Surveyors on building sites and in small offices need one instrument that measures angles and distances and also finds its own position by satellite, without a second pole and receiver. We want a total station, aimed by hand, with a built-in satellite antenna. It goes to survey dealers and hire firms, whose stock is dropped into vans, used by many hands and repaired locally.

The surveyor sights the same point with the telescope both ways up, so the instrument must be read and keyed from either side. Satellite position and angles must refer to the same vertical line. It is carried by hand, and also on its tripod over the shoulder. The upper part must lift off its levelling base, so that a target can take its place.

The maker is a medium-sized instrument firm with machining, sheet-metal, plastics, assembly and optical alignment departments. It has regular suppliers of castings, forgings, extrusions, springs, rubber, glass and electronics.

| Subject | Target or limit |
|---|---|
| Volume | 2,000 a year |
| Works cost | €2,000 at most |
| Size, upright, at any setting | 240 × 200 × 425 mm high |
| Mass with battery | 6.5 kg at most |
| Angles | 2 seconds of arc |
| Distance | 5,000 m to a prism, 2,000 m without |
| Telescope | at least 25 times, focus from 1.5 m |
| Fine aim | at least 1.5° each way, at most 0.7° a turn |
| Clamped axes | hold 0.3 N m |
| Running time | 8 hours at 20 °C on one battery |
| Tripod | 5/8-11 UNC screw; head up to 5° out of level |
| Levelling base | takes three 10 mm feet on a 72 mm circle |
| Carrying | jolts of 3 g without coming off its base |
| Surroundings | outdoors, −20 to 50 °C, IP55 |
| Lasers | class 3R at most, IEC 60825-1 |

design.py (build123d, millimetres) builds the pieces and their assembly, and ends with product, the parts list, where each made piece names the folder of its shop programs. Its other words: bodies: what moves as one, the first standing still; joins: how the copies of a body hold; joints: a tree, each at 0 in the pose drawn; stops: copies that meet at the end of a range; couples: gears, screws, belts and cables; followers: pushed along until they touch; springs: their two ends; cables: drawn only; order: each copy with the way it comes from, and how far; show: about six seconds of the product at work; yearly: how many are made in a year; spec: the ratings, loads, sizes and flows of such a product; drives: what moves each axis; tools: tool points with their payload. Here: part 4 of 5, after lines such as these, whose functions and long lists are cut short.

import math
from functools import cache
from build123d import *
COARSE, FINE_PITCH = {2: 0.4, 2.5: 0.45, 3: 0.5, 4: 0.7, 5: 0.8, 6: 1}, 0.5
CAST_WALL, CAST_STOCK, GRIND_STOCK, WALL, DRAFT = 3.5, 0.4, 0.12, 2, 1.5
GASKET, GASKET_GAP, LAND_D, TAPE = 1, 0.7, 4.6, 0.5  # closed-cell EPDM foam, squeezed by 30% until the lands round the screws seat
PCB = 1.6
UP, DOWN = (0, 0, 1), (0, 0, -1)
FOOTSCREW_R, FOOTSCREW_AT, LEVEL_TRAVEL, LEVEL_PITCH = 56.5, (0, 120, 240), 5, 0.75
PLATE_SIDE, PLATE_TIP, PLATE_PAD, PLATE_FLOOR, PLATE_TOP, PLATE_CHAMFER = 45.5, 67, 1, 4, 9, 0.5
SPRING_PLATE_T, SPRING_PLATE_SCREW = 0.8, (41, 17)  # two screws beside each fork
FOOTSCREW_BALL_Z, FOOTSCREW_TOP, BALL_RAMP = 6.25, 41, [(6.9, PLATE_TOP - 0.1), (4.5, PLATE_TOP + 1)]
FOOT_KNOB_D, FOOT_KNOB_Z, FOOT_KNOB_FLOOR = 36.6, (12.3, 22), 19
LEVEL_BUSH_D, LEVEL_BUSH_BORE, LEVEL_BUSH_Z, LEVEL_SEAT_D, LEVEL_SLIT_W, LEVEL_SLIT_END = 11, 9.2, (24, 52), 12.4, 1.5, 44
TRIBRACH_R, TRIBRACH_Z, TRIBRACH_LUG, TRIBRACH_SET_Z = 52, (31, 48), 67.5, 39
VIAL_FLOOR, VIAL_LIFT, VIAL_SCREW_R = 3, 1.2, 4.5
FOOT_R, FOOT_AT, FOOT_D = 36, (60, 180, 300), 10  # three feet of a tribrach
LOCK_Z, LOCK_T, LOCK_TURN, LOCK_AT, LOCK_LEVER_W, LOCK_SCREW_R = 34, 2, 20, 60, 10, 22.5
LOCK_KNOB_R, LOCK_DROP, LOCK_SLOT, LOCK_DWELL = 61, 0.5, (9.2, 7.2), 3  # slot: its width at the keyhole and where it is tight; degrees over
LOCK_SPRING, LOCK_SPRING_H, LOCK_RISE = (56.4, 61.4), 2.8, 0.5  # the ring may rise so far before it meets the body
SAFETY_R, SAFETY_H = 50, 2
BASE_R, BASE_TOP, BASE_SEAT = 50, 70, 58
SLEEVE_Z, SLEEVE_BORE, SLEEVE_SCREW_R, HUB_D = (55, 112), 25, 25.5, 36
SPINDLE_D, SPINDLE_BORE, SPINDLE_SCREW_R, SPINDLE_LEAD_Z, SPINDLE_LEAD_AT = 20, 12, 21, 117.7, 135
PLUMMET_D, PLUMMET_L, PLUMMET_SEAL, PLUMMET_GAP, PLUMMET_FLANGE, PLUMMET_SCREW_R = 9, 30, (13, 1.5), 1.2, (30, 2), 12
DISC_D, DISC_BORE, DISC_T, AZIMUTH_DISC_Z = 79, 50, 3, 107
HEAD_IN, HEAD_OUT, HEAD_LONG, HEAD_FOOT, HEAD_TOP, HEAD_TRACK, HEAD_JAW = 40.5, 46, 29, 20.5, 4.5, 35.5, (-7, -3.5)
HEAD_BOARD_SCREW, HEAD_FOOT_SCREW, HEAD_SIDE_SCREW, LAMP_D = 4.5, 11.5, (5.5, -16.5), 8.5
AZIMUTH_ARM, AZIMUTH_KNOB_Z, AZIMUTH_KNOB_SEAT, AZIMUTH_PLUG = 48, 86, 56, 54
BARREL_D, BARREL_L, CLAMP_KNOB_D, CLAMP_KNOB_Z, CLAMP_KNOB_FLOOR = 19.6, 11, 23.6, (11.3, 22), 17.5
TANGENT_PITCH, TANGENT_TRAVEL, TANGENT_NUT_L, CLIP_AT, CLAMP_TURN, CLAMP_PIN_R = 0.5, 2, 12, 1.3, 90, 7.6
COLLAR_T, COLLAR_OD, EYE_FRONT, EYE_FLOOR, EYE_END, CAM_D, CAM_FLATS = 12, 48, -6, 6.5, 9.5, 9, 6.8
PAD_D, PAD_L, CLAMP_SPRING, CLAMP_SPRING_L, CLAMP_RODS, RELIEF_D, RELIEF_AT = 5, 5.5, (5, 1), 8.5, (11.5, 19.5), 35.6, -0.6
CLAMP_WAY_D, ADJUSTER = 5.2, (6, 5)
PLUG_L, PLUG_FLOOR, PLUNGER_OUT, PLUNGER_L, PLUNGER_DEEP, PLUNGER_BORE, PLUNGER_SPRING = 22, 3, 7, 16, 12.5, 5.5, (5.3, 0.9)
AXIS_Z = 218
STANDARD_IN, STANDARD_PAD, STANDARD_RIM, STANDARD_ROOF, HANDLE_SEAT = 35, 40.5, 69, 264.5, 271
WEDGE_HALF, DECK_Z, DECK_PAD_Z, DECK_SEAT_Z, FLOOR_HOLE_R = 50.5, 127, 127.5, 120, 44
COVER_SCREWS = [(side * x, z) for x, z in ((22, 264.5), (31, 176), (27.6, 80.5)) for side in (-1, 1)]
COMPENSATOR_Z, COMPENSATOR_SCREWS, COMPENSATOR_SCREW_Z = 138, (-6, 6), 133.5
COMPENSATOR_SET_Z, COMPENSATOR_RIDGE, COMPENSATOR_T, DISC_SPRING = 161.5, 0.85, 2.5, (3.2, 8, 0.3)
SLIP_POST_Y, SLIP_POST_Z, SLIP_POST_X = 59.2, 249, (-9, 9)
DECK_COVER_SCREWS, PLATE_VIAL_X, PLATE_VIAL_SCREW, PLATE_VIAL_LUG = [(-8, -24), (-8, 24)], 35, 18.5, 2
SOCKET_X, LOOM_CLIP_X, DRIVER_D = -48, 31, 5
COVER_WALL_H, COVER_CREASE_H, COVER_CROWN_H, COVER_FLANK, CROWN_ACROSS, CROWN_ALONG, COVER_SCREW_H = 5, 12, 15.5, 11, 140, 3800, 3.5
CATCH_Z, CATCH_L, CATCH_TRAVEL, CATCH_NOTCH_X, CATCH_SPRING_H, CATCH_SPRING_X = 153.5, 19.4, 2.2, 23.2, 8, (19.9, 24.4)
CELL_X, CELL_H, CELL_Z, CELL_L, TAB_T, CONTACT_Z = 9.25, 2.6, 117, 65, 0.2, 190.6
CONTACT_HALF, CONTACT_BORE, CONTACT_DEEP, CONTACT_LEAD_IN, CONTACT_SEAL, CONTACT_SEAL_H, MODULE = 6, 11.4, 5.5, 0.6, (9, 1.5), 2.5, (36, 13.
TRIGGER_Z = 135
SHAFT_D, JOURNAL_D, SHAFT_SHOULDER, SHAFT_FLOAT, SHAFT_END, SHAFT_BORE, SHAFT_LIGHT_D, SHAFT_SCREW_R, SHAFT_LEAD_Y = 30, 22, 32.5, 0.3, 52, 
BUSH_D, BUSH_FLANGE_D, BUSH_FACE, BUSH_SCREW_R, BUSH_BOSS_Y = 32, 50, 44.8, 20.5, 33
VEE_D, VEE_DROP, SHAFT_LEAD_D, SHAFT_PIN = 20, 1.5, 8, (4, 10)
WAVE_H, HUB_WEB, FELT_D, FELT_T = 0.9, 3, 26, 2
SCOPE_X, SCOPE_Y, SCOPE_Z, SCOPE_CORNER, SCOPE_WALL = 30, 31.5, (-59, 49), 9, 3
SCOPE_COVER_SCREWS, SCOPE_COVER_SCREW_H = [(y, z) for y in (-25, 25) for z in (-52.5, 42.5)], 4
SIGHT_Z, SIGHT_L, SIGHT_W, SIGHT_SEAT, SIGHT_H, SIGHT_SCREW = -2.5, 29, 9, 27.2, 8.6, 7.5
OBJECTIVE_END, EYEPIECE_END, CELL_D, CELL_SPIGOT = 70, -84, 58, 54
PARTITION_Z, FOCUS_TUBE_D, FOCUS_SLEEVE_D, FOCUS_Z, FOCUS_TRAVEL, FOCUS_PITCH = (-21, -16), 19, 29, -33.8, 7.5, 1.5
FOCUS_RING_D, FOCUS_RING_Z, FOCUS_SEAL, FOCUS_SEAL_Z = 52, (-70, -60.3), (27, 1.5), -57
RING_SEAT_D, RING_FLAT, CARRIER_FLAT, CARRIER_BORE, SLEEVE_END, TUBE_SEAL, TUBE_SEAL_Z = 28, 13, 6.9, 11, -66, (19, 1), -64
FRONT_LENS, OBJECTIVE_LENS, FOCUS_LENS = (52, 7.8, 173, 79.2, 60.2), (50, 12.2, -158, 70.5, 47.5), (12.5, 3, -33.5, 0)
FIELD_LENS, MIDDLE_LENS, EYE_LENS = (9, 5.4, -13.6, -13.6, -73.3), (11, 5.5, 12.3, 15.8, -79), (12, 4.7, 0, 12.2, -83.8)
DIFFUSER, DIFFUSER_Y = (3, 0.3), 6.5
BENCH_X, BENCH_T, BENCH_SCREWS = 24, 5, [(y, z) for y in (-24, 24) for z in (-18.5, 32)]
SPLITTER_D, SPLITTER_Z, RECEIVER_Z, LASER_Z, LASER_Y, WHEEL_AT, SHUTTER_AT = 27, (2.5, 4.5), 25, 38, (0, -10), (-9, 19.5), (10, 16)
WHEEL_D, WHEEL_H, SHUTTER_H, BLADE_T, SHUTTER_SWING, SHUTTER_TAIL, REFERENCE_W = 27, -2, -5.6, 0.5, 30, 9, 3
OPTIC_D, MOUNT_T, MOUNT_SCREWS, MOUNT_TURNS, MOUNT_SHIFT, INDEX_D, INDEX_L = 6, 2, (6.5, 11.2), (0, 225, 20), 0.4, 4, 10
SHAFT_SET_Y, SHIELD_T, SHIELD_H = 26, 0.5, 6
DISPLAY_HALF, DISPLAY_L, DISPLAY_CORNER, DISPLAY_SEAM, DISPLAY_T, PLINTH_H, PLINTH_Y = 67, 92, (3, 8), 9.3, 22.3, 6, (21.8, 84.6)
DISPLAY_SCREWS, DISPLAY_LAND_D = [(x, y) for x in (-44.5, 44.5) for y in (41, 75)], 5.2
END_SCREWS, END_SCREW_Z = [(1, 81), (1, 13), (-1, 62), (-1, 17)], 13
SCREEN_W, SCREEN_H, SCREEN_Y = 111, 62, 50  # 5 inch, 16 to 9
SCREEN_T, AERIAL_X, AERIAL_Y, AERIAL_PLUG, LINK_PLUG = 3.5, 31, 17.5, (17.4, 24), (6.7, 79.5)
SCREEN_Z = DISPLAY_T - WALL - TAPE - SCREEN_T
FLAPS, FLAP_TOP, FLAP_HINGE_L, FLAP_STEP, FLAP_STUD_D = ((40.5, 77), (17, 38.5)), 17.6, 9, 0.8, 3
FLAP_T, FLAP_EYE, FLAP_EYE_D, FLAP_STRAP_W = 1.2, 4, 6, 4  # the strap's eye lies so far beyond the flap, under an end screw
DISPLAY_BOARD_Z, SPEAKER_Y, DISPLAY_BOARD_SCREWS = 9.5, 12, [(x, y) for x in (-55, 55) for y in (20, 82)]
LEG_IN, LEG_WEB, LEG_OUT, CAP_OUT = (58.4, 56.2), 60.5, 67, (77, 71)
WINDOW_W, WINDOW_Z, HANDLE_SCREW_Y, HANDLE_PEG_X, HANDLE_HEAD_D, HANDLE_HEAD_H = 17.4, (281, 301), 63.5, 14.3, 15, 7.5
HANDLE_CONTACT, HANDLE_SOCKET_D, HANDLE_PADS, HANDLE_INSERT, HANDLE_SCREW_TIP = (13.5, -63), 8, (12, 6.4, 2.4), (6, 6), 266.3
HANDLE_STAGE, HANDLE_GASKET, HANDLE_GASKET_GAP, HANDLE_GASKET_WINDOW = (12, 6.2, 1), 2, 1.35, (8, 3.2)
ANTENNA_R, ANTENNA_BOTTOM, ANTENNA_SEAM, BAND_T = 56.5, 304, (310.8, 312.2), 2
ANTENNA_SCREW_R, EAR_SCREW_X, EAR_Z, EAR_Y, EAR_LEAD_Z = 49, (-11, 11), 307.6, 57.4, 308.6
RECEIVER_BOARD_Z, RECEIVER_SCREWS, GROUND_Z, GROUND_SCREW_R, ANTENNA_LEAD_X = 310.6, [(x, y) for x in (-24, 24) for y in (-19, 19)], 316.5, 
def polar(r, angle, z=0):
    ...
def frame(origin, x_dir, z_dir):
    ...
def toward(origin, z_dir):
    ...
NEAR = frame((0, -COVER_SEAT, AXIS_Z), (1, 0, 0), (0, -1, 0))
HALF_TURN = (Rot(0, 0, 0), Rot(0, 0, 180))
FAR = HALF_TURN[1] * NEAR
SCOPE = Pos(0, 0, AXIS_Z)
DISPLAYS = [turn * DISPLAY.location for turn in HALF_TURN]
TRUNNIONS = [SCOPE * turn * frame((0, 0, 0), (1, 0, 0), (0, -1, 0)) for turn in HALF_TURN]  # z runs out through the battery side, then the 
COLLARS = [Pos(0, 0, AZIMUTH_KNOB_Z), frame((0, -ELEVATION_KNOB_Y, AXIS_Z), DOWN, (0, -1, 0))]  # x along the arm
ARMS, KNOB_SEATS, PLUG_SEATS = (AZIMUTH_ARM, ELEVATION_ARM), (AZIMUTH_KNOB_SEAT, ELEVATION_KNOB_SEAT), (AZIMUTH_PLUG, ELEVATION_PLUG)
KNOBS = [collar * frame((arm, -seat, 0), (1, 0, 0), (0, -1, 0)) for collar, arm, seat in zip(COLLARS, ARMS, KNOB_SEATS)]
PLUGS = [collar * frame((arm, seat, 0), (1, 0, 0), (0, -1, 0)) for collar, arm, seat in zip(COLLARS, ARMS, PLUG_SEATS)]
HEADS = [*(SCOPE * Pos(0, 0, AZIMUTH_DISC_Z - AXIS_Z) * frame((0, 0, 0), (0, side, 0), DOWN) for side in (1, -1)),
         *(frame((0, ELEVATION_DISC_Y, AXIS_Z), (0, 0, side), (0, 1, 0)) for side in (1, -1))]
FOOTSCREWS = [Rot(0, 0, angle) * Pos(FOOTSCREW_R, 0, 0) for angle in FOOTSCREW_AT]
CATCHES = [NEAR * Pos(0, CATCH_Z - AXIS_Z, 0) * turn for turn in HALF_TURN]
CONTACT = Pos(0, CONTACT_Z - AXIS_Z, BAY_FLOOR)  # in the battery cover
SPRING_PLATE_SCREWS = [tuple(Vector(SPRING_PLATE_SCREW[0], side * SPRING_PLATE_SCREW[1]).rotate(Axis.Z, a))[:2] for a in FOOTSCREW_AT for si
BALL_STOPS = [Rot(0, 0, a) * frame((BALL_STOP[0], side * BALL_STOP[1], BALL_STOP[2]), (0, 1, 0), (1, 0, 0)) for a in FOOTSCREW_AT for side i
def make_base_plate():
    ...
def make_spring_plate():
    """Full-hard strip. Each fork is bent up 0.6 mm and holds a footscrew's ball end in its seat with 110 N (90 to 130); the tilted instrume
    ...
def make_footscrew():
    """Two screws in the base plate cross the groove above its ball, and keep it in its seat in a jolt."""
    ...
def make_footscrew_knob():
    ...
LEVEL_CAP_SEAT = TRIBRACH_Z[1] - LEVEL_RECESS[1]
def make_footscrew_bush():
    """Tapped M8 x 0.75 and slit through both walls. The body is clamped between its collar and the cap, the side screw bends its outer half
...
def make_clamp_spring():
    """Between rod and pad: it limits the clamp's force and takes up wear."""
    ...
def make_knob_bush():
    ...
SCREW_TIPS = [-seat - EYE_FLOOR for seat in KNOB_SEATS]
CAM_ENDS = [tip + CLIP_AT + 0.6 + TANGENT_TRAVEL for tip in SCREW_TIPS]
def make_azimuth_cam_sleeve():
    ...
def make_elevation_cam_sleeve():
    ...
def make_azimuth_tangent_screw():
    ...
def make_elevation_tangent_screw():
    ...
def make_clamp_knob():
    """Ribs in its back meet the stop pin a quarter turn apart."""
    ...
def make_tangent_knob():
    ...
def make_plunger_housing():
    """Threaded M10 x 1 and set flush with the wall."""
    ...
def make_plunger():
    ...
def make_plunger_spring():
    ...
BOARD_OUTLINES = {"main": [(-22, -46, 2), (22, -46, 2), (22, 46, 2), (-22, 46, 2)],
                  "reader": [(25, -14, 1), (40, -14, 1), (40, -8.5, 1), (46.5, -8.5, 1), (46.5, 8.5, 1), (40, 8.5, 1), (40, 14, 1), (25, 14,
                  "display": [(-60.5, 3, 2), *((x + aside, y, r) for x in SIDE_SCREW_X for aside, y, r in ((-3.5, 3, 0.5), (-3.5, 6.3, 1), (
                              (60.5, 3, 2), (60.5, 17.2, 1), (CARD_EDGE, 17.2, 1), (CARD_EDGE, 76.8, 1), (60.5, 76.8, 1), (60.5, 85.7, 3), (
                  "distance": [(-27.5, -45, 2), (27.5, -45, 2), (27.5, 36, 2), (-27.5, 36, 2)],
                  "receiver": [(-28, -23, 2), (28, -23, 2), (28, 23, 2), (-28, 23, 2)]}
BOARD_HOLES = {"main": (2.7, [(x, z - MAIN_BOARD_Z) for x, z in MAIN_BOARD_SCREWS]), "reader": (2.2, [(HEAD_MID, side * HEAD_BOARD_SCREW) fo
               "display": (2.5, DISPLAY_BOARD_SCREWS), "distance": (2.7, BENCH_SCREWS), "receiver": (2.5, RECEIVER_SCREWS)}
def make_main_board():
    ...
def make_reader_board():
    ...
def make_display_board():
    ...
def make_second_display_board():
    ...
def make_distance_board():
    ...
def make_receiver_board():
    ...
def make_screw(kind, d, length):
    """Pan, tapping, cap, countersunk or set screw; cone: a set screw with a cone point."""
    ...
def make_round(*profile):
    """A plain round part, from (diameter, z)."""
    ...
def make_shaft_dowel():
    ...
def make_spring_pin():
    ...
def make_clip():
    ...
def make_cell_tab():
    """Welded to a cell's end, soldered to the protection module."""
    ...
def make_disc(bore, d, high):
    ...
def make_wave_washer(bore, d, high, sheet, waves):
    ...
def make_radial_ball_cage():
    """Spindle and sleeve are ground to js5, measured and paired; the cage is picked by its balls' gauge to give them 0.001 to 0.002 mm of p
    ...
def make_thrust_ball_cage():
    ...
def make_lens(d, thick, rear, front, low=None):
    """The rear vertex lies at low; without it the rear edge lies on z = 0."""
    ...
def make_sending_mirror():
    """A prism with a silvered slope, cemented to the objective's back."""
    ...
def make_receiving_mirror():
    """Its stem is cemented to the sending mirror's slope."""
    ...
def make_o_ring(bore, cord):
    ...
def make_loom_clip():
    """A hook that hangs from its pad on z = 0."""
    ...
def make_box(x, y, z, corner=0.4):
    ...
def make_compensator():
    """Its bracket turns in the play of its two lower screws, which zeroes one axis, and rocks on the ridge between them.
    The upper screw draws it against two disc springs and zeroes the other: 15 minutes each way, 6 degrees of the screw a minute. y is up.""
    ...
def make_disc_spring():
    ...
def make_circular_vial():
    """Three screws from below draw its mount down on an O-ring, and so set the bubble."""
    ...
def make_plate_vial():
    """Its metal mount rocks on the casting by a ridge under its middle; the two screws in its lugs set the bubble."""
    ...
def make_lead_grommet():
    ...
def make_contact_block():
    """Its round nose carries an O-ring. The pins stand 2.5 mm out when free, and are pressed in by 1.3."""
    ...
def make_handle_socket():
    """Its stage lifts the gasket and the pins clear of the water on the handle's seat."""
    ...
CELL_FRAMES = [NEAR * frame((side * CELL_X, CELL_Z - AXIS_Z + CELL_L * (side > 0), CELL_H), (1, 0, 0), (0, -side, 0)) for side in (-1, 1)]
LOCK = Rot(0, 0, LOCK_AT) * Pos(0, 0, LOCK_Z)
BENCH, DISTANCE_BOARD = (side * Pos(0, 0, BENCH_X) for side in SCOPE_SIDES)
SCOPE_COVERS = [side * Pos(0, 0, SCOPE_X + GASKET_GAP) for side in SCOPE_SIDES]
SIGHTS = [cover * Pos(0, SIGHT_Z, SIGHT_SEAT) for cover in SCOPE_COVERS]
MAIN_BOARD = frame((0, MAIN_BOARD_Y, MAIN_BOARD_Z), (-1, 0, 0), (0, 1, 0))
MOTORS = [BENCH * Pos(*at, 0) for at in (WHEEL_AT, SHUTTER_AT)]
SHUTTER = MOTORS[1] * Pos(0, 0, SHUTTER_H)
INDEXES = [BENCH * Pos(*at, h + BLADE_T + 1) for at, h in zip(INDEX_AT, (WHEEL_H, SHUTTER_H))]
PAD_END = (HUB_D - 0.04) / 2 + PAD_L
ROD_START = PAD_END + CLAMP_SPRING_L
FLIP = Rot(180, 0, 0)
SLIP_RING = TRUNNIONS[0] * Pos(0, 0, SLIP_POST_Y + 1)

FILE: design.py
if __name__ == "__main__":
    footscrew, footscrew_knob, footscrew_bush, footscrew_cap, foot = make_footscrew(), make_footscrew_knob(), make_footscrew_bush(), make_footscrew_cap(), make_foot()
    code_disc, head_bracket, reader_board, bush = make_disc(DISC_BORE, DISC_D, DISC_T), make_head_bracket(), make_reader_board(), make_elevation_bush()
    lamp = make_round((0, -3), (LAMP_D - 0.05, -3), (LAMP_D - 0.05, 0), (LAMP_D + 1, 0), (LAMP_D + 1, 1), (LAMP_D - 0.05, 1), (LAMP_D - 0.05, 4.5), (4, 5.5, 6), (0, 5.5))
    pad, adjuster, knob_bush, clamp_knob, tangent_knob = make_clamp_pad(), make_screw("set", *ADJUSTER), make_knob_bush(), make_clamp_knob(), make_tangent_knob()
    plug, plunger, plunger_spring, clamp_spring, pin, clip = make_plunger_housing(), make_plunger(), make_plunger_spring(), make_clamp_spring(), make_spring_pin(), make_clip()
    catch, keeper, catch_spring = make_battery_catch(), make_catch_keeper(), make_catch_spring()
    cell = make_round((0, 0), (17.6, 0), (18.4, 0.5), (18.4, 63.3), (17.6, 63.8), (6.6, 63.8), (6.6, 65), (0, 65))
    scope_cover, scope_gasket, sight, sight_lens = make_telescope_cover(), make_telescope_gasket(), make_sight(), make_lens(*SIGHT_LENS[:2], 0, SIGHT_LENS[2])
    sight_mark, laser, disc_spring = make_disc(0, SIGHT_LENS[0], 1), make_disc(0, OPTIC_D, 14), make_disc_spring()
    motor, motor_shaft = make_round((2.05, 0), (9.95, 0), (9.95, 20), (0, 20), (0, 4), (2.05, 4)), make_disc(0, 2, 11)
    back, front, keypad, keypad_gasket = make_display_back(), make_display_front(), make_keypad(), make_keypad_gasket()
    display_gasket, seam_gasket = make_display_gasket(), make_display_seam_gasket()
    screen, speaker, card_flap, usb_flap = make_box(SCREEN_W + 7, SCREEN_H + 7, SCREEN_T, 1), make_box(15, 9, 3.5, 1), make_card_flap(), make_usb_flap()
    handle_cap, handle_screw, stop_washer = make_handle_cap(), make_handle_screw(), make_disc(4.3, 9, 0.8)
    m2x6, m2x8, m25x6, m25x8, m25x10, m25x16, m3x8, m3x12, m4x6 = (make_screw("pan", *size) for size in ((2, 6), (2, 8), (2.5, 6), (2.5, 8), (2.5, 10), (2.5, 16), (3, 8), (3, 12), (4, 6)))
    head_screw, sleeve_screw, tapping, ear_screw = make_screw("cap", 2.5, 30), make_screw("cap", 4, 12), make_screw("tapping", 2.2, 6.5), make_screw("tapping", 2.9, 9.5)
    end_screw, deck_screw, bush_screw = (make_screw("countersunk", *size) for size in ((2, 6), (2.5, 8), (3, 10)))
    set_m2, set_m3, set_m4, cone_screw = *(make_screw("set", *size) for size in ((2, 4), (3, 5), (4, 5))), make_screw("cone", 2.5, 4)
    felt, screen_tape, cell_tab = make_shaft_felt(), make_screen_tape(), make_cell_tab()
    loom_clip, mount, index_sensor, aerial = make_loom_clip(), make_optics_mount(), make_disc(0, INDEX_D, INDEX_L), make_box(38, 7, 0.3)
    insert = make_round((0, -HANDLE_INSERT[1]), (HANDLE_INSERT[0], -HANDLE_INSERT[1]), (HANDLE_INSERT[0], 0), (4, 0), (4, 0.7 - HANDLE_INSERT[1]), (0, 0.7 - HANDLE_INSERT[1]))
    flap_frame = lambda y0, y1: frame((DISPLAY_HALF, (y0 + y1) / 2, DISPLAY_SEAM), (0, 1, 0), (1, 0, 0))
    along_arm = lambda r: frame((r, 0, 0), (0, 1, 0), (1, 0, 0))

    assembly = Compound(children=[
        Location() * make_base_plate(),  # Base plate-1
        Pos(0, 0, PLATE_TOP) * make_spring_plate(),  # Spring plate-1
        *[Pos(x, y, PLATE_TOP + SPRING_PLATE_T) * m3x8 for x, y in SPRING_PLATE_SCREWS],  # Spring plate screw
        *[at * m25x16 for at in BALL_STOPS],  # Ball stop screw
        *[at * footscrew for at in FOOTSCREWS],  # Footscrew
        *[at * footscrew_knob for at in FOOTSCREWS],  # Footscrew knob
        *[at * Pos(0, 0, FOOTSCREW_TOP) * stop_washer for at in FOOTSCREWS],  # Stop washer
        *[at * Pos(0, 0, FOOTSCREW_TOP + 0.8) * m4x6 for at in FOOTSCREWS],  # Stop screw
        Location() * make_tribrach_body(),  # Tribrach body-1
        *[at * footscrew_bush for at in FOOTSCREWS],  # Footscrew bush
        *[at * footscrew_cap for at in FOOTSCREWS],  # Footscrew cap
        *[at * Pos(0, 0, TRIBRACH_SET_Z) * along_arm(LEVEL_BUSH_D / 2 + 4.99) * set_m3 for at in FOOTSCREWS],  # Bush set screw
        VIAL * Pos(0, 0, VIAL_LIFT / 2) * make_o_ring(12, 1.5),  # Vial O-ring-1
        VIAL * Pos(0, 0, VIAL_LIFT) * make_circular_vial(),  # Circular vial-1
        *[VIAL * Pos(x, y, -VIAL_FLOOR) * FLIP * m2x8 for x, y, _ in VIAL_SCREWS],  # Circular vial screw
        Pos(0, 0, LOCK_SEAT) * make_wave_washer(*LOCK_SPRING, LOCK_SPRING_H, 0.9, 4),  # Lock wave spring-1
        LOCK * make_lock_ring(),  # Lock ring-1
        LOCK * Pos(LOCK_KNOB_R, 0, LOCK_T) * make_lock_knob(),  # Lock knob-1
        LOCK * Pos(LOCK_KNOB_R, 0, 0) * FLIP * tapping,  # Lock knob screw-1
        LOCK * Pos(SAFETY_R, 0, LOCK_T + SAFETY_H - 6) * FLIP * make_screw("set", 3, 6),  # Lock safety screw-1
        Location() * make_lock_cover(),  # Lock cover-1
        *[Pos(*polar(LOCK_SCREW_R, a, TRIBRACH_Z[0] - 2.5)) * FLIP * m3x8 for a in FOOTSCREW_AT],  # Lock cover screw

        Location() * make_base(),  # Base-1
        *[Pos(*polar(FOOT_R, a)) * foot for a in FOOT_AT],  # Foot
        Location() * make_axis_sleeve(),  # Axis sleeve-1
        *[Pos(*polar(SLEEVE_SCREW_R, a, BASE_SEAT + 5)) * sleeve_screw for a in FOOTSCREW_AT],  # Sleeve screw
        Location() * make_azimuth_disc_hub(),  # Azimuth disc hub-1
        toward(polar(DISC_SEAT_D / 2 + 4.985, 200, COLLAR_HIGH + 5), polar(1, 200)) * set_m3,  # Hub set screw-1
        *[at * Pos(0, 0, -DISC_T / 2) * code_disc for at in (Pos(0, 0, AZIMUTH_DISC_Z), HEADS[2])],  # Encoder disc
        Pos(0, 0, SLEEVE_Z[0]) * make_radial_ball_cage(),  # Radial ball bearing cage-1
        Pos(0, 0, SLEEVE_Z[1]) * make_thrust_ball_cage(),  # Thrust ball bearing cage-1
        Location() * make_spindle(),  # Spindle-1
        Location() * make_spindle_nut(),  # Spindle nut-1
        Pos(0, 0, SPINDLE_NUT_Z[0] - PLUMMET_GAP / 2) * make_o_ring(*PLUMMET_SEAL),  # Plummet O-ring-1
        Location() * make_plummet_holder(),  # Plummet holder-1
        Pos(0, 0, PLUMMET_SEAT) * make_round((0, 1), (4, 1), (4, 0), (PLUMMET_D, 0), (PLUMMET_D, PLUMMET_L), (0, PLUMMET_L)),  # Laser plummet-1
        *[Pos(x, y, PLUMMET_Z) * FLIP * m2x6 for x, y in PLUMMET_SCREWS],  # Plummet screw

        Location() * make_alidade(),  # Alidade-1
        *[Pos(*polar(SPINDLE_SCREW_R, a, DECK_PAD_Z)) * m3x12 for a in range(0, 360, 90)],  # Spindle screw
        Location() * make_deck_cover(),  # Deck cover-1
        *[Pos(x, y, DECK_PAD_Z + 4) * deck_screw for x, y in DECK_COVER_SCREWS],  # Deck cover screw
        Pos(PLATE_VIAL_X, 0, DECK_PAD_Z) * make_plate_vial(),  # Plate vial-1
        *[Pos(PLATE_VIAL_X, side * PLATE_VIAL_SCREW, DECK_PAD_Z + PLATE_VIAL_LUG) * m25x6 for side in (-1, 1)],  # Plate vial screw
        *[turn * TUNNEL_ROOF * Pos(LOOM_CLIP_X - TUNNEL_MOUTH, 0, 0) * loom_clip for turn in HALF_TURN],  # Loom clip
        *[Pos(0, side * HANDLE_SCREW_Y, HANDLE_SEAT) * insert for side in (-1, 1)],  # Handle insert
        Pos(*HANDLE_CONTACT, HANDLE_SEAT) * make_handle_socket(),  # Handle socket-1
        Pos(HANDLE_CONTACT[0], HANDLE_STAGE_Y, HANDLE_SEAT + HANDLE_STAGE[2]) * make_handle_gasket(),  # Handle gasket-1
        *[at * head_bracket for at in HEADS],  # Head bracket
        *[at * Pos(HEAD_TRACK, 0, HEAD_JAW[0] - 1) * lamp for at in HEADS],  # Encoder LED
        *[at * Pos(0, 0, HEAD_TOP) * reader_board for at in HEADS],  # Reader board
        *[at * Pos(HEAD_MID, side * HEAD_BOARD_SCREW, HEAD_TOP + PCB) * m2x6 for at in HEADS for side in (-1, 1)],  # Reader board screw
        *[at * Pos(0, side * HEAD_SIDE_SCREW[0], HEAD_SIDE_SCREW[1]) * along_arm(HEAD_OUT) * m25x10 for at in HEADS[:2] for side in (-1, 1)],  # Azimuth head screw
        *[at * Pos(HEAD_MID, side * HEAD_FOOT_SCREW, HEAD_TOP) * head_screw for at in HEADS[2:] for side in (-1, 1)],  # Elevation head screw

        COLLARS[0] * make_azimuth_collar(),  # Azimuth collar-1
        COLLARS[1] * make_elevation_collar(),  # Elevation collar-1
        *[at * along_arm(PAD_END - PAD_L) * pad for at in COLLARS],  # Clamp pad
        *[at * along_arm(PAD_END) * clamp_spring for at in COLLARS],  # Clamp spring
        COLLARS[0] * along_arm(ROD_START) * make_azimuth_clamp_rod(),  # Azimuth clamp rod-1
        COLLARS[1] * along_arm(ROD_START) * make_elevation_clamp_rod(),  # Elevation clamp rod-1
        *[at * along_arm(arm + EYE_END) * adjuster for at, arm in zip(COLLARS, ARMS)],  # Clamp adjusting screw
        *[at * knob_bush for at in KNOBS],  # Knob bush
        *[at * Pos(CLAMP_PIN_R, 0, BARREL_L - 3.5) * pin for at in KNOBS],  # Clamp stop pin
        KNOBS[0] * make_azimuth_cam_sleeve(),  # Azimuth cam sleeve-1
        KNOBS[1] * make_elevation_cam_sleeve(),  # Elevation cam sleeve-1
        *[at * clamp_knob for at in KNOBS],  # Clamp knob
        KNOBS[0] * make_azimuth_tangent_screw(),  # Azimuth tangent screw-1
        KNOBS[1] * make_elevation_tangent_screw(),  # Elevation tangent screw-1
        *[at * tangent_knob for at in KNOBS],  # Tangent knob
        *[at * Pos(0, 0, tip + CLIP_AT) * clip for at, tip in zip(KNOBS, SCREW_TIPS)],  # Tangent screw clip
        *[at * plug for at in PLUGS],  # Plunger housing
        *[at * plunger for at in PLUGS],  # Plunger
        *[at * Pos(0, 0, PLUG_FLOOR) * plunger_spring for at in PLUGS],  # Plunger spring

        TRUNNIONS[0] * make_elevation_shaft(),  # Elevation shaft-1
        *[at * bush for at in TRUNNIONS],  # Elevation bush
        *[at * Pos(0, 0, BUSH_NOSE) * felt for at in TRUNNIONS],  # Shaft felt
        *[at * Pos(x, y, BUSH_FACE - 0.09) * bush_screw for at in TRUNNIONS for x, y in BUSH_SCREWS],  # Bush screw
        TRUNNIONS[0] * Pos(0, 0, BUSH_FACE) * make_wave_washer(22.4, 30, WAVE_H, 0.25, 3),  # Shaft wave washer-1
        TRUNNIONS[0] * make_clamp_drum(),  # Clamp drum-1
        TRUNNIONS[1] * make_elevation_disc_hub(),  # Elevation disc hub-1
        *[at * Pos(x, y, SHAFT_END + HUB_WEB) * m25x8 for at in TRUNNIONS for x, y in SHAFT_SCREWS],  # Hub screw
        TRUNNIONS[0] * Pos(0, 0, SLIP_POST_Y) * make_slip_ring_bracket(),  # Slip ring bracket-1
        *[SLIP_RING * Pos(x, SLIP_POST_Z - AXIS_Z, 0) * m25x6 for x in SLIP_POST_X],  # Bracket screw
        SLIP_RING * make_round((4.05, -14), (8.5, -14), (8.5, -2), (SHAFT_BORE + 0.1, -2), (SHAFT_BORE + 0.1, 0), (14, 0), (14, 1.5), (0, 1.5), (0, -4), (4.05, -4)),  # Slip ring stator-1
        SLIP_RING * make_round((0, -20), (SHAFT_BORE - 0.05, -20), (SHAFT_BORE - 0.05, -14.3), (4, -14.3), (4, -4.1), (0, -4.1)),  # Slip ring rotor-1

        SCOPE * make_telescope_body(),  # Telescope body-1
        *[SCOPE * Pos(0, side * SHAFT_SET_Y, 0) * along_arm(SHAFT_D / 2 + 4.99) * set_m4 for side in (-1, 1)],  # Shaft set screw
        SCOPE * Pos(0, SHAFT_SET_Y, 0) * along_arm(-SHAFT_D / 2 - SHAFT_PIN[1] / 2) * make_shaft_dowel(),  # Shaft dowel-1
        SCOPE * make_objective_cell(),  # Objective cell-1
        SCOPE * make_lens(*OBJECTIVE_LENS),  # Objective lens-1
        SCOPE * make_lens(*FRONT_LENS),  # Objective front lens-1
        SCOPE * make_objective_ring(),  # Objective ring-1
        *[SCOPE * turn * Pos(0, 0, SCOPE_Z[1] - OBJECTIVE_WALL / 2) * along_arm(SCOPE_X - 0.015) * cone_screw for turn in HALF_TURN],  # Cell set screw
        SCOPE * make_sending_mirror(),  # Sending mirror-1
        SCOPE * make_receiving_mirror(),  # Receiving mirror-1
        SCOPE * Pos(0, 0, SPLITTER_Z[0]) * make_disc(0, SPLITTER_D, SPLITTER_Z[1] - SPLITTER_Z[0]),  # Beam splitter-1
        SCOPE * Pos(0, DIFFUSER_Y, SPLITTER_Z[1]) * make_disc(0, *DIFFUSER),  # Near-range diffuser-1
        SCOPE * make_focus_tube(),  # Focus tube-1
        SCOPE * make_lens_carrier(),  # Lens carrier-1
        SCOPE * toward((0, -5, sum(CARRIER_Z) / 2), (0, -1, 0)) * make_round((0, 0), (2, 0), (2, 2.7), (1.4, 2.7), (0.5, 3), (0, 3)),  # Carrier ball plunger-1
        SCOPE * Pos(0, 0, FOCUS_LENS_Z) * make_lens(*FOCUS_LENS),  # Focus lens-1
        SCOPE * make_focus_nut(),  # Focus nut-1
        SCOPE * Pos(0, 0, FOCUS_Z) * along_arm(5.5) * pin,  # Focus pin-1
        SCOPE * make_focus_sleeve(),  # Focus sleeve-1
        SCOPE * Pos(0, 0, FOCUS_SEAL_Z) * make_o_ring(*FOCUS_SEAL),  # Focus O-ring-1
        SCOPE * Pos(0, 0, TUBE_SEAL_Z) * make_o_ring(*TUBE_SEAL),  # Focus tube O-ring-1
        SCOPE * make_focus_ring(),  # Focus ring-1
        SCOPE * Pos(0, 0, PRISM_Z) * make_disc(0, 15.95, 19),  # Erecting prism-1
        SCOPE * Pos(0, 0, RETICLE_Z) * make_disc(0, RETICLE_D, 2),  # Reticle-1
        SCOPE * make_reticle_cell(),  # Reticle cell-1
        SCOPE * Pos(0, 0, COLLAR_FLOOR) * make_wave_washer(*RETICLE_WASHER, 0.2, 3),  # Reticle wave washer-1
        SCOPE * make_reticle_collar(),  # Reticle collar-1
        SCOPE * Pos(0, 0, EYEPIECE_SEAL_Z) * make_o_ring(*EYEPIECE_SEAL),  # Eyepiece O-ring-1
        *[SCOPE * Rot(0, 0, a) * Pos(0, 0, RETICLE_SCREW_Z) * along_arm(RETICLE_FLANGE_D / 2 + 4) * set_m2 for a in range(0, 360, 90)],  # Reticle screw
        SCOPE * make_reticle_cover(),  # Reticle cover-1
        SCOPE * make_eyepiece(),  # Eyepiece-1
        SCOPE * make_lens(*FIELD_LENS),  # Field lens-1
        SCOPE * make_lens(*MIDDLE_LENS),  # Eyepiece lens-1
        SCOPE * make_lens(*EYE_LENS),  # Eye lens-1
        BENCH * make_optical_bench(),  # Optical bench-1
        *[BENCH * Pos(y, z, BENCH_T) * m25x10 for y, z in BENCH_SCREWS],  # Bench screw
        *[BENCH * at * mount for at in MOUNTS],  # Optics mount
        *[BENCH * at * Pos(x, 0, MOUNT_T) * m2x6 for at in MOUNTS for x in MOUNT_SCREWS],  # Optics mount screw
        *[BENCH * Pos(y, LASER_Z, 0.3) * laser for y in LASER_Y],  # Laser
        BENCH * Pos(sum(LASER_Y) / 2, LASER_Z, -4.5) * make_box(18, 8, 4.5),  # Beam combiner-1
        BENCH * Pos(0, RECEIVER_Z, 0) * make_round((0, 0), (OPTIC_D, 0), (OPTIC_D, BENCH_T + MOUNT_T), (7.5, BENCH_T + MOUNT_T), (7.5, 11), (0, 11)),  # Avalanche photodiode-1
        *[at * motor for at in MOTORS],  # Micro stepper
        *[at * Pos(0, 0, -7) * motor_shaft for at in MOTORS],  # Micro stepper shaft
        MOTORS[0] * Pos(0, 0, WHEEL_H) * make_disc(2.1, WHEEL_D, BLADE_T),  # Dimming wheel-1
        SHUTTER * make_shutter(),  # Shutter-1
        SHUTTER * Pos(*SHUTTER_PORTS[0]) * Rot(0, 0, 90 - SHUTTER_SWING) * make_reference_prism(),  # Reference prism-1
        *[at * index_sensor for at in INDEXES],  # Index sensor
        DISTANCE_BOARD * make_distance_board(),  # Distance board-1
        DISTANCE_BOARD * Pos(0, 0, PCB) * make_shield(),  # Shield-1
        *[DISTANCE_BOARD * Pos(y, z, PCB + SHIELD_T) * m25x6 for y, z in BENCH_SCREWS],  # Distance board screw
        *[at * Pos(0, 0, -GASKET_GAP) * scope_gasket for at in SCOPE_COVERS],  # Telescope gasket
        *[at * scope_cover for at in SCOPE_COVERS],  # Telescope cover
        *[at * Pos(y, z, SCOPE_COVER_SCREW_H) * m25x10 for at in SCOPE_COVERS for y, z in SCOPE_COVER_SCREWS],  # Telescope cover screw
        *[at * sight for at in SIGHTS],  # Sight

        *[at * toward((0, -SIGHT_SEAT_Y, SIGHT_BORE_H), (0, -1, 0)) * sight_lens for at in SIGHTS],  # Sight lens
        *[at * toward((0, SIGHT_SEAT_Y, SIGHT_BORE_H), (0, 1, 0)) * sight_mark for at in SIGHTS],  # Sight mark
        *[at * Pos(side * SIGHT_SCREW, 0, 1.8) * tapping for at in SIGHTS for side in (-1, 1)],  # Sight screw

        frame((0, STANDARD_PAD, COMPENSATOR_Z), (-1, 0, 0), (0, 1, 0)) * make_compensator(),  # Tilt compensator-1
        *[toward((0, STANDARD_PAD + lift, COMPENSATOR_SET_Z), (0, side, 0)) * disc_spring for lift, side in ((0, 1), (COMPENSATOR_RIDGE, -1))],  # Compensator disc spring
        *[toward((x, STANDARD_PAD + COMPENSATOR_RIDGE + COMPENSATOR_T, z), (0, 1, 0)) * m3x8 for x, z in COMPENSATOR_AT],  # Compensator screw
        MAIN_BOARD * make_main_board(),  # Main board-1
        *[MAIN_BOARD * Pos(x, y, PCB) * m25x6 for x, y in BOARD_HOLES["main"][1]],  # Main board screw
        toward((SOCKET_X, AZIMUTH_PLUG, AZIMUTH_KNOB_Z), (0, 1, 0)) * make_round((0, -14), (9, -14), (9, 0), (12, 0), (12, 2.5, 0.6), (7, 2.5), (7, -4), (0, -4)),  # Serial socket-1
        NEAR * Pos(0, 0, -GASKET_GAP) * make_battery_cover_gasket(),  # Battery cover gasket-1
        FAR * Pos(0, 0, -GASKET_GAP) * make_encoder_cover_gasket(),  # Encoder cover gasket-1
        NEAR * make_battery_cover(),  # Battery cover-1
        FAR * make_encoder_cover(),  # Encoder cover-1
        *[at * Pos(x, z - AXIS_Z, COVER_SCREW_H) * m25x8 for at in (NEAR, FAR) for x, z in COVER_SCREWS],  # Cover screw
        FAR * Pos(0, TRIGGER_Z - AXIS_Z, 14.2) * make_round((0, -9), (10, -9), (10, 0), (12.5, 0), (12.5, 1.2), (8, 1.2), (8, 2.4, 0.8), (0, 2.4)),  # Trigger key-1
        NEAR * CONTACT * make_contact_block(),  # Battery contacts-1
        NEAR * CONTACT * Pos(0, 0, CONTACT_SEAL_H) * make_o_ring(*CONTACT_SEAL),  # Contact O-ring-1
        *[at * keeper for at in CATCHES],  # Catch keeper
        NEAR * make_battery_tub(),  # Battery tub-1
        NEAR * make_battery_face(),  # Battery face-1
        *[at * cell for at in CELL_FRAMES],  # Cell
        NEAR * frame((0, CELL_Z - AXIS_Z, CELL_H), (1, 0, 0), (0, -1, 0)) * make_box(24, 5, TAB_T),  # Cell link-1
        *[NEAR * Pos(side * CELL_X, CELL_Z + CELL_L - AXIS_Z, 0) * cell_tab for side in (-1, 1)],  # Cell tab
        NEAR * CONTACT * Pos(0, 0, CONTACT_DEEP) * make_box(*MODULE),  # Cell protection module-1
        *[at * catch for at in CATCHES],  # Battery catch
        *[at * Pos(0, 0, CATCH_SPRING_H) * along_arm(CATCH_SPRING_X[0]) * catch_spring for at in CATCHES],  # Catch spring

        *[at * Pos(0, 0, -PLINTH_H - GASKET_GAP) * display_gasket for at in DISPLAYS],  # Display gasket
        *[at * back for at in DISPLAYS],  # Display back
        *[at * Pos(x, y, WALL - PLINTH_H) * m3x8 for at in DISPLAYS for x, y in DISPLAY_SCREWS],  # Display screw
        *[at * Pos(0, SPEAKER_Y, WALL) * speaker for at in DISPLAYS],  # Speaker
        DISPLAYS[0] * Pos(0, 0, DISPLAY_BOARD_Z) * make_second_display_board(),  # Second display board-1
        DISPLAYS[1] * Pos(0, 0, DISPLAY_BOARD_Z) * make_display_board(),  # Display board-1
        *[DISPLAYS[1] * Pos(side * AERIAL_X, AERIAL_Y, WALL) * aerial for side in (-1, 1)],  # Radio aerial
        *[at * Pos(x, y, DISPLAY_BOARD_Z + PCB) * tapping for at in DISPLAYS for x, y in DISPLAY_BOARD_SCREWS],  # Display board screw
        *[at * Pos(0, 0, DISPLAY_RIM) * seam_gasket for at in DISPLAYS],  # Display seam gasket
        *[at * front for at in DISPLAYS],  # Display front
        *[at * Pos(0, SCREEN_Y, SCREEN_Z + SCREEN_T) * screen_tape for at in DISPLAYS],  # Screen tape
        *[at * Pos(0, SCREEN_Y, SCREEN_Z) * screen for at in DISPLAYS],  # Touch screen
        *[at * Pos(0, 0, DISPLAY_T - WALL - GASKET) * keypad_gasket for at in DISPLAYS],  # Keypad gasket
        *[at * keypad for at in DISPLAYS],  # Keypad
        *[at * flap_frame(*FLAPS[0]) * card_flap for at in DISPLAYS],  # Card flap
        *[at * flap_frame(*FLAPS[1]) * usb_flap for at in DISPLAYS],  # USB flap
        *[at * seat * Pos(0, 0, END_SCREW_Z) * along_arm(FLAP_T) * m2x8 for at in DISPLAYS for seat in SEAM_SCREWS[:2]],  # Flap screw
        *[at * seat * Pos(0, 0, END_SCREW_Z) * along_arm(-0.11) * end_screw for at in DISPLAYS for seat in SEAM_SCREWS[2:4]],  # Display end screw
        *[at * seat * Pos(0, 0, END_SCREW_Z) * along_arm(-0.11) * end_screw for at in DISPLAYS for seat in SEAM_SCREWS[4:]],  # Display side screw

        Location() * make_handle(),  # Handle-1
        Pos(HANDLE_CONTACT[0], HANDLE_STAGE_Y, HANDLE_PAD_Z) * make_box(*HANDLE_PADS),  # Handle contacts-1
        *[at * handle_cap for at in LEGS],  # Handle cap
        Location() * make_grip_strip(),  # Grip strip-1
        *[Pos(0, side * HANDLE_SCREW_Y, WINDOW_Z[0] - 0.05) * handle_screw for side in (-1, 1)],  # Handle screw
        Location() * make_antenna_tray(),  # Antenna tray-1
        Location() * make_lead_grommet(),  # Lead grommet-1
        Pos(0, 0, sum(ANTENNA_SEAM) / 2 - BAND_T / 2) * make_antenna_band(),  # Antenna band-1
        Location() * make_antenna_dome(),  # Antenna dome-1
        *[Pos(x, y, ANTENNA_BOTTOM + 2.5) * FLIP * tapping for x, y in ANTENNA_SCREWS],  # Dome screw
        *[at * Pos(x, EAR_Z, LEG_WEB - LEG_OUT) * ear_screw for at in LEGS for x in EAR_SCREW_X],  # Antenna screw
        Pos(0, 0, RECEIVER_BOARD_Z) * make_receiver_board(),  # Receiver board-1
        *[Pos(x, y, RECEIVER_BOARD_Z + PCB) * tapping for x, y in RECEIVER_SCREWS],  # Receiver board screw
        Pos(0, 0, GROUND_Z) * make_ground_plane(),  # Ground plane-1
        *[Pos(x, y, GROUND_Z + 1) * tapping for x, y in GROUND_SCREWS],  # Ground plane screw
        Pos(0, 0, GROUND_Z + 1) * make_round((0, 0), (62, 0), (62, 5), (46, 5), (46, 10), (0, 10)),  # Patch antenna-1
    ])


# ======== Product
def copies(name, *numbers):
    """copies("Foot", 3) names Foot-1 to Foot-3; copies("Foot", 2, 3) names Foot-2 to Foot-3."""
    return [f"{name}-{n}" for n in range(numbers[0] if len(numbers) > 1 else 1, numbers[-1] + 1)]


def made(name, material, finish, *threads, **more):
    return {name: {"folder": name.lower().replace(" ", "_"), "material": material, "finish": finish, **({"threads": list(threads)} if threads else {}), **more}}


def bought(name, what, finish, material, grams, **more):
    return {name: {"bought": what, "finish": finish, "material": material, "grams": grams, **more}}


def standard(what, *names, finish="stainless steel"):
    return {name: {"bought": what, "finish": finish} for name in names}


def thread(male, d, pitch, start, end):
    on_axis = lambda p: [0, 0, p] if isinstance(p, (int, float)) else list(p)
    return {"male": male, "d": d, "pitch": pitch, "from": on_axis(start), "to": on_axis(end)}


def threads_of(holes):
    return [thread(False, h["tap"], h["pitch"], h["at"], Vector(h["at"]) + Vector(h["along"]) * h["tap_depth"]) for h in holes if "tap" in h]


def spot(place, x=0, y=0, z=0):
    return [round(v, 3) for v in (place * Pos(x, y, z)).position]


def way(place, x=0, y=0, z=1):
    return [round(v, 5) for v in (place * Pos(x, y, z)).position - place.position]


def put(names, direction=UP, travel=40, **more):
    return {"put": [names] if isinstance(names, str) else names, "from": list(direction), "travel": travel, **more}


def first(name):
    return {"put": [name]}


def group(name, *steps):
    return {"group": name, "steps": list(steps)}


YELLOW_PAINT, YELLOW, GREY, BLACK, RUBBER, BLACK_METAL, STEEL = "#e3b914 paint", "#e3b914 plastic", "#9b9f9f plastic", "black plastic", "black rubber", "black anodised", "stainless steel"
A380, AL, BRASS, SS303, SS304, EPDM = "aluminium A380", "aluminium 6061-T6", "brass C360", "stainless steel 303", "stainless steel 304", "rubber EPDM"
AXES, BLACK_SCREW, FOAM = ("azimuth", "elevation"), "black zinc flake", "black foam"
NEAR_WAY, FAR_WAY, RIGHT, LEFT = (0, -1, 0), (0, 1, 0), (1, 0, 0), (-1, 0, 0)

PIECES = {
    **made("Base plate", A380, YELLOW_PAINT), **made("Spring plate", "stainless spring steel 301", "blackened steel", flexible=True),
    **made("Footscrew", SS303, STEEL, thread(True, 8, LEVEL_PITCH, FOOT_KNOB_FLOOR + 1.5, FOOTSCREW_TOP)), **made("Footscrew knob", "ASA", BLACK),
    **made("Footscrew bush", BRASS, "nickel", thread(False, 8, LEVEL_PITCH, LEVEL_BUSH_Z[0], FOOTSCREW_TOP - LEVEL_TRAVEL), thread(True, LEVEL_BUSH_D, FINE_PITCH, LEVEL_CAP_SEAT - RUN_OUT, LEVEL_BUSH_Z[1])),
    **made("Footscrew cap", BRASS, "nickel", thread(False, LEVEL_BUSH_D, FINE_PITCH, LEVEL_CAP_SEAT, LEVEL_CAP_THREAD_END)),
    **made("Tribrach body", A380, YELLOW_PAINT), **made("Lock ring", SS304, "blackened steel", *threads_of(LOCK_RING_HOLES)), **made("Lock knob", "ASA", BLACK), **made("Lock cover", "ASA", BLACK),
    **made("Base", A380, YELLOW_PAINT, *threads_of(BASE_HOLES)), **made("Foot", SS303, STEEL, thread(True, 6, 1, TRIBRACH_Z[1] + 2, TRIBRACH_Z[1] + 9)),
    **made("Axis sleeve", "bearing steel 100Cr6", "steel"), **made("Spindle", "bearing steel 100Cr6", "steel", thread(True, 18, 1, SPINDLE_NUT_Z[0], SPINDLE_NUT_Z[1] - 1.5)),
    **made("Spindle nut", BRASS, "brass", thread(False, 18, 1, *SPINDLE_NUT_Z), *threads_of(SPINDLE_NUT_HOLES)), **made("Plummet holder", AL, BLACK_METAL),
    **made("Azimuth disc hub", AL, BLACK_METAL), **made("Elevation disc hub", AL, BLACK_METAL),
    **made("Head bracket", "aluminium 6063-T6", BLACK_METAL), **made("Alidade", A380, YELLOW_PAINT, *threads_of(ALIDADE_HOLES + KNOB_HOLES)), **made("Deck cover", "ASA", YELLOW),
    **made("Azimuth collar", BRASS, "brass"), **made("Elevation collar", BRASS, "brass"), **made("Clamp pad", BRASS, "brass"), **made("Azimuth clamp rod", SS303, STEEL), **made("Elevation clamp rod", SS303, STEEL),
    **made("Knob bush", AL, BLACK_METAL, thread(True, 14, 1, -6, -1.5)),
    **{k: v for axis, end in zip(AXES, CAM_ENDS) for k, v in {
        **made(f"{axis.title()} cam sleeve", BRASS, "brass", thread(False, 5, TANGENT_PITCH, end, end + TANGENT_NUT_L)),
        **made(f"{axis.title()} tangent screw", SS303, STEEL, thread(True, 5, TANGENT_PITCH, end - TANGENT_TRAVEL, end + TANGENT_NUT_L + TANGENT_TRAVEL + 1))}.items()},
    **made("Clamp knob", "ASA", BLACK), **made("Tangent knob", "ASA", BLACK), **made("Plunger housing", AL, BLACK_METAL, thread(True, 10, 1, 0, PLUG_L)), **made("Plunger", SS303, STEEL),
    **made("Plunger spring", "spring steel", "steel"), **made("Clamp spring", "spring steel", "steel"), **made("Elevation shaft", SS303, STEEL), **made("Elevation bush", "phosphor bronze", "bronze"), **made("Clamp drum", SS303, STEEL),
    **made("Shaft felt", "felt", "dark grey felt"), **made("Slip ring bracket", SS304, STEEL), **made("Telescope body", A380, YELLOW_PAINT, thread(False, 20, 1, *PARTITION_Z)),
    **made("Objective cell", AL, BLACK_METAL, thread(False, OBJECTIVE_THREAD, 0.75, OBJECTIVE_RELIEF[1], OBJECTIVE_END)),
    **made("Objective ring", AL, BLACK_METAL, thread(True, OBJECTIVE_THREAD, 0.75, OBJECTIVE_RING_Z + 0.5, OBJECTIVE_RING_TOP - 1.2)),
    **made("Focus tube", BRASS, "brass", thread(True, 20, 1, PARTITION_Z[0] + 1.5, PARTITION_Z[1]), thread(True, TUBE_THREAD, FINE_PITCH, FOCUS_TUBE_END, TUBE_SHOULDER - RUN_OUT)),
    **made("Lens carrier", AL, BLACK_METAL), **made("Focus nut", SS303, STEEL, thread(True, 25, FOCUS_PITCH, FOCUS_Z - 3, FOCUS_Z + 3)),
    **made("Focus sleeve", BRASS, "brass", thread(False, 25, FOCUS_PITCH, FOCUS_RELIEF[1], FOCUS_COLLAR_Z - 0.1)), **made("Focus ring", "ASA", BLACK),
    **made("Reticle collar", AL, BLACK_METAL, thread(False, TUBE_THREAD, FINE_PITCH, COLLAR_RELIEF[1][1], TUBE_SHOULDER), thread(False, EYEPIECE_THREAD, FINE_PITCH, COLLAR_THREAD_END, COLLAR_FLOOR),
           thread(True, COVER_THREAD, FINE_PITCH, COLLAR_STEP, TUBE_SHOULDER), *threads_of(RETICLE_HOLES)),
    **made("Reticle cell", BRASS, "brass"), **made("Reticle cover", AL, BLACK_METAL, thread(False, COVER_THREAD, FINE_PITCH, COVER_RELIEF[1], COVER_TOP)),
    **made("Eyepiece", AL, BLACK_METAL, thread(True, EYEPIECE_THREAD, FINE_PITCH, *EYEPIECE_THREAD_Z)),
    **made("Optical bench", AL, BLACK_METAL), **made("Optics mount", "aluminium 5052-H32", BLACK_METAL), **made("Shutter", SS304, "blackened steel"), **made("Shield", "brass C260", "brass"),
    **made("Telescope gasket", "foam", FOAM), **made("Telescope cover", "ASA", YELLOW), **made("Sight", "ASA", BLACK),
    **made("Battery cover gasket", "foam", FOAM), **made("Encoder cover gasket", "foam", FOAM), **made("Battery cover", "ASA", GREY), **made("Encoder cover", "ASA", GREY),
    **made("Catch keeper", "ASA", GREY), **made("Battery tub", "ASA", "#2a2c2c plastic"), **made("Battery face", "ASA", GREY), **made("Battery catch", "ASA", GREY), **made("Catch spring", SS304, STEEL),
    **made("Display gasket", "foam", FOAM), **made("Display seam gasket", "foam", FOAM), **made("Screen tape", "foam", FOAM), **made("Display back", "ASA", YELLOW), **made("Display front", "ASA", GREY), **made("Keypad", "silicone", RUBBER),
    **made("Keypad gasket", "foam", FOAM), **made("Handle gasket", "foam", FOAM), **made("Card flap", EPDM, RUBBER), **made("USB flap", EPDM, RUBBER),
    **made("Handle", "PA6-GF30", YELLOW), **made("Handle cap", "ASA", GREY), **made("Grip strip", EPDM, RUBBER),
    **made("Handle screw", SS303, STEEL, thread(True, 4, 0.7, HANDLE_SCREW_TIP - WINDOW_Z[0], HANDLE_SCREW_TIP + 7.5 - WINDOW_Z[0])),
    **made("Antenna tray", "ASA", YELLOW), **made("Antenna band", "foam", FOAM), **made("Antenna dome", "ASA", YELLOW), **made("Ground plane", "aluminium 5052-H32", "aluminium"),
    **{k: v for name in (*BOARD_OUTLINES, "second display") for k, v in made(f"{name.capitalize()} board", "FR4", "green plastic").items()},

    # Screws in metal, the feet, the spindle nut, the footscrews' caps and the fixed fine threads take medium thread lock, which also seals the through holes; the reticle's screws take a sealant that stays soft.
    # Screws that pass through plastics, and those that set plummet and compensator, have a nylon patch instead; the spindle's screws and those round the displays' seams have a sealing coat under their heads.
    **standard("ISO7045 M2x6", "Reader board screw", "Optics mount screw", "Plummet screw"), **standard("ISO7045 M2x8", "Circular vial screw"), **standard("ISO7045 M2x8", "Flap screw", finish=BLACK_SCREW),
    **standard("ISO7045 M2.5x6", "Plate vial screw", "Bracket screw", "Distance board screw", "Main board screw"), **standard("ISO7045 M2.5x8", "Hub screw"),
    **standard("ISO7045 M2.5x8", "Cover screw", finish=BLACK_SCREW), **standard("ISO7045 M2.5x10", "Azimuth head screw", "Bench screw", "Telescope cover screw"), **standard("ISO7045 M2.5x16", "Ball stop screw"),
    **standard("ISO7045 M3x8", "Spring plate screw", finish=BLACK_SCREW),
    **standard("ISO7045 M3x8", "Lock cover screw", "Compensator screw", "Display screw"), **standard("ISO7045 M3x12", "Spindle screw"), **standard("ISO7045 M4x6", "Stop screw"),
    **standard("ISO4762 M2.5x30", "Elevation head screw"), **standard("ISO4762 M4x12", "Sleeve screw"), **standard("ISO7089 M4", "Stop washer"),
    **standard("ISO10642 M2x6", "Display end screw", "Display side screw", finish=BLACK_SCREW), **standard("ISO10642 M2.5x8", "Deck cover screw"), **standard("ISO10642 M3x10", "Bush screw"),
    **standard("ISO4026 M2x4", "Reticle screw"), **standard("ISO4026 M3x6", "Lock safety screw"), **standard("ISO4026 M3x5", "Bush set screw", "Hub set screw", finish=BLACK_SCREW), **standard("ISO4026 M4x5", "Shaft set screw"),
    **standard("TAPPING 2.2x6.5", "Lock knob screw", "Display board screw", "Dome screw", "Receiver board screw", "Ground plane screw"), **standard("TAPPING 2.2x6.5", "Sight screw", finish=BLACK_SCREW),
    **standard("TAPPING 2.9x9.5", "Antenna screw"), **standard("DIN6799 3.2", "Tangent screw clip"), **standard("ISO4026 M6x5", "Clamp adjusting screw", finish="blackened steel"),
    **bought("Shaft dowel", "dowel pin DIN 7979 4 x 10, with an M2.5 pulling thread", "steel", "steel", 0.8),
    **bought("Cell set screw", "set screw ISO 4027 M2.5 x 4, cone point", STEEL, "stainless steel", 0.1, threads=[thread(True, 2.5, 0.45, 0, -2.9)]),
    **bought("Handle insert", "closed-end threaded insert M4 in M6 x 0.75, 6 long, with sealing thread lock", STEEL, "stainless steel", 0.8,
             threads=[thread(True, HANDLE_INSERT[0], 0.75, 0, -HANDLE_INSERT[1]), thread(False, 4, 0.7, 0, 0.7 - HANDLE_INSERT[1])]),
    **{k: v for name in ("Clamp stop pin", "Focus pin") for k, v in bought(name, "slotted spring pin ISO 8752 2 x 6, stainless", STEEL, "stainless spring steel 301", 0.09).items()},
    **bought("Cell link", "nickel strip 0.2 x 5 x 24", "nickel", "nickel", 0.2), **bought("Cell tab", "nickel solder tab 0.2 x 5, L-shaped", "nickel", "nickel", 0.1),
    **bought("Carrier ball plunger", "ball plunger 2 x 3, smooth body, stainless, 3 N", STEEL, "stainless steel", 0.05),
    **bought("Shaft wave washer", "wave spring washer 22.4 x 30 x 0.25, 15 N", STEEL, "stainless spring steel 301", 0.6),
    **bought("Lock wave spring", "single-turn wave spring 56.4 x 61.4 x 0.9, 4 waves, 4.4 high when free, 200 N at 2.8", STEEL, "stainless spring steel 301", 3.3),
    **bought("Reticle wave washer", "wave spring washer 13.4 x 16.8 x 0.2, 3 waves, 1.1 high when free, 15 N at 0.6", STEEL, "stainless spring steel 301", 0.13),
    **bought("Compensator disc spring", "disc spring DIN 2093 8 x 3.2 x 0.3, 0.55 high when free, 80 N", "steel", "spring steel", 0.1),
    **bought("Radial ball bearing cage", "ball bearing cage 20 x 25 x 57.5, brass, 120 balls of 2.5 mm, grade 3, in ISO 3290 gauges of -5 to +5 microns", "brass", "brass", 59),
    **bought("Thrust ball bearing cage", "axial ball bearing cage 20 x 35 x 3, brass, 20 balls of 3 mm, grade 3", "brass", "brass", 10),
    **bought("Encoder disc", "absolute encoder code disc 79 x 50 x 3, chrome on glass", "clear", "glass", 22), **bought("Encoder LED", "collimated point-source LED for encoders, 8 mm beam, 850 nm, 20 mA, on leads", "clear", "epoxy", 0.6),
    **bought("Circular vial", "circular level vial, 8 minutes in 2 mm, in a black mount with three M2 threads", BLACK_METAL, "aluminium", 4, threads=[thread(False, 2, 0.4, at, Vector(at) + (0, 0, 4.6)) for at in VIAL_SCREWS]),
    **bought("Plate vial", "tubular level vial 6 x 30, 30 seconds in 2 mm, in a rocking metal mount", "#c8e650 plastic", "aluminium", 3), **standard("ORING 12x1.5", "Vial O-ring", finish=RUBBER),
    **bought("Laser plummet", "laser plummet module 9 x 30, 635 nm, class 2, 3 V 25 mA, beam within 5 mrad of its brass tube", "brass", "brass", 8), **standard("ORING 13x1.5", "Plummet O-ring", finish=RUBBER),
    **bought("Tilt compensator", "liquid two-axis tilt sensor, 4 minutes, 3.3 V 15 mA, shielded, on a rocking bracket", "nickel", "brass", 85),
    **bought("Slip ring stator", "capsule slip ring 8.5 mm, 6 ways, 1 A, gold contacts", BLACK, "plastic", 3), **bought("Slip ring rotor", "capsule slip ring 8.5 mm, 6 ways, 1 A, gold contacts", BLACK, "plastic", 1),
    **bought("Objective front lens", "biconvex lens 52 mm, N-PK52A, coated 400-700 nm", "clear", "glass", 36),
    **bought("Objective lens", "cemented doublet 50 mm, 9.2 of N-PK52A on 3 of N-LASF44, cement radius 131, coated 400-700 nm", "clear", "glass", 86),
    **bought("Focus lens", "plano-concave lens 12.5 mm, N-LASF44, f -42 mm, coated", "clear", "glass", 1.8), **bought("Field lens", "biconcave lens 9 mm, N-SF57, coated", "clear", "glass", 1.4),
    **bought("Eyepiece lens", "cemented doublet 11 mm, 1 of N-SF57 on 4.5 of N-LASF44, cement radius 7.5, coated", "clear", "glass", 1.7), **bought("Eye lens", "plano-convex lens 12 mm, N-LASF44, f 15 mm, coated", "clear", "glass", 2),
    **bought("Sight lens", "plano-convex lens 5 mm, N-BK7, f 25 mm", "clear", "glass", 0.1), **bought("Sight mark", "glass disc 5 x 1, black with a clear triangle", "#14181e plastic", "glass", 0.05),
    **bought("Near-range diffuser", "light-shaping diffuser film 3 x 0.3, 2 degrees", "clear", "PC", 0.003),
    **standard("ORING 19x1", "Focus tube O-ring", finish=RUBBER), **standard("ORING 14x1", "Eyepiece O-ring", finish=RUBBER), **standard("ORING 9x1.5", "Contact O-ring", finish=RUBBER),
    **bought("Erecting prism", "Pechan roof prism in a 16 mm mount, 51 mm of glass path", "clear", "glass", 10), **bought("Reticle", "etched glass reticle 10 x 2", "clear", "glass", 0.4),
    **bought("Beam splitter", "dichroic plate 27 x 2, reflects 685 nm", "clear", "glass", 2.9), **bought("Sending mirror", "silvered prism 5 mm, 45 degrees", "clear", "glass", 0.6),
    **bought("Receiving mirror", "rod mirror 12 mm, 45 degrees, on a stem", "clear", "glass", 2.3), **standard("ORING 27x1.5", "Focus O-ring", finish=RUBBER),
    **bought("Lead grommet", "slit EPDM grommet for a 4 mm notch and a 2 mm cable", RUBBER, EPDM, 0.06), **bought("Loom clip", "self-adhesive nylon cable clip 7 x 16", BLACK, "plastic", 0.5),
    **bought("Beam combiner", "beam combining prism 18 x 8 x 4.5", "clear", "glass", 1.6), **bought("Laser", "laser diode module 6 x 14 with monitor diode and focusing lens, 685 nm, class 3R, 40 mA", "brass", "brass", 2),
    **bought("Avalanche photodiode", "avalanche photodiode 0.5 mm, breakdown 55 to 75 V, in a shielded mount with filter and thermistor", "nickel", "brass", 2),
    **bought("Dimming wheel", "graded neutral-density filter wheel 27 x 0.5, density 0 to 4, with an index mark", "#4a4a50 plastic", "PC", 0.35), **bought("Reference prism", "trapezoid prism 16 x 3 x 3, 45 degrees", "clear", "glass", 0.3),
    **bought("Index sensor", "reflective optical home switch 4 x 10, 10 mA, on leads", BLACK, "plastic", 0.2),
    **bought("Handle socket", "sealed spring contact connector 8 mm with a 12 x 6 face, 6 pins, IP67, 1 A", BLACK, "plastic", 0.8), **bought("Handle contacts", "potted contact pad block 12 x 6.4, 6 pads, gold, 1 A", BLACK, "plastic", 0.3),
    **bought("Radio aerial", "self-adhesive flexible aerial 38 x 7, 700 to 2700 MHz, with U.FL lead", BLACK, "plastic", 0.5),
    **bought("Micro stepper", "geared micro stepper motor 10 mm, 1:50, 5 V, 40 ohm", "nickel", "steel", 6), **bought("Micro stepper shaft", "geared micro stepper motor 10 mm, 1:50, 5 V, 40 ohm", STEEL, "steel", 0.3),
    **bought("Serial socket", "push-pull panel socket, 6 pins, M9 x 0.5, IP67, 2 A", "blackened steel", "brass", 7, threads=[thread(True, 9, 0.5, 0, -14)]),
    **bought("Trigger key", "sealed push button 10 mm, momentary, IP67, 0.1 A", RUBBER, "plastic", 2),
    **bought("Battery contacts", "sealed spring contact block with an 11 mm nose, 3 pins of 2.5 mm stroke, 3 A, gold", BLACK, "plastic", 1.5), **bought("Cell", "lithium-ion cell 18650, 3.7 V 3.1 Ah", "#3a6fc0 plastic", "steel", 46),
    **bought("Cell protection module", "protection circuit for 2 lithium cells, 7.4 V 3 A, with thermistor and contact pads", "green plastic", "FR4", 3),
    **bought("Touch screen", "5 inch colour touch screen, 720 x 1280, 3.3 V logic, 5 V backlight, 0.6 W", "#14181e plastic", "glass", 62), **bought("Speaker", "sealed micro loudspeaker 15 x 9, 8 ohm 0.5 W, IP67", BLACK, "plastic", 1.5),
    **bought("Patch antenna", "stacked GNSS patch antenna with amplifier, L1 L2 L5, 3.3 V 35 mA", "#d8d2bc plastic", "ceramic", 85),
}

BODIES = {
    "base plate": ["Base plate-1", "Spring plate-1", *copies("Spring plate screw", 6), *copies("Ball stop screw", 6)],
    **{f"footscrew {n}": [f"{name}-{n}" for name in ("Footscrew", "Footscrew knob", "Stop washer", "Stop screw")] for n in (1, 2, 3)},
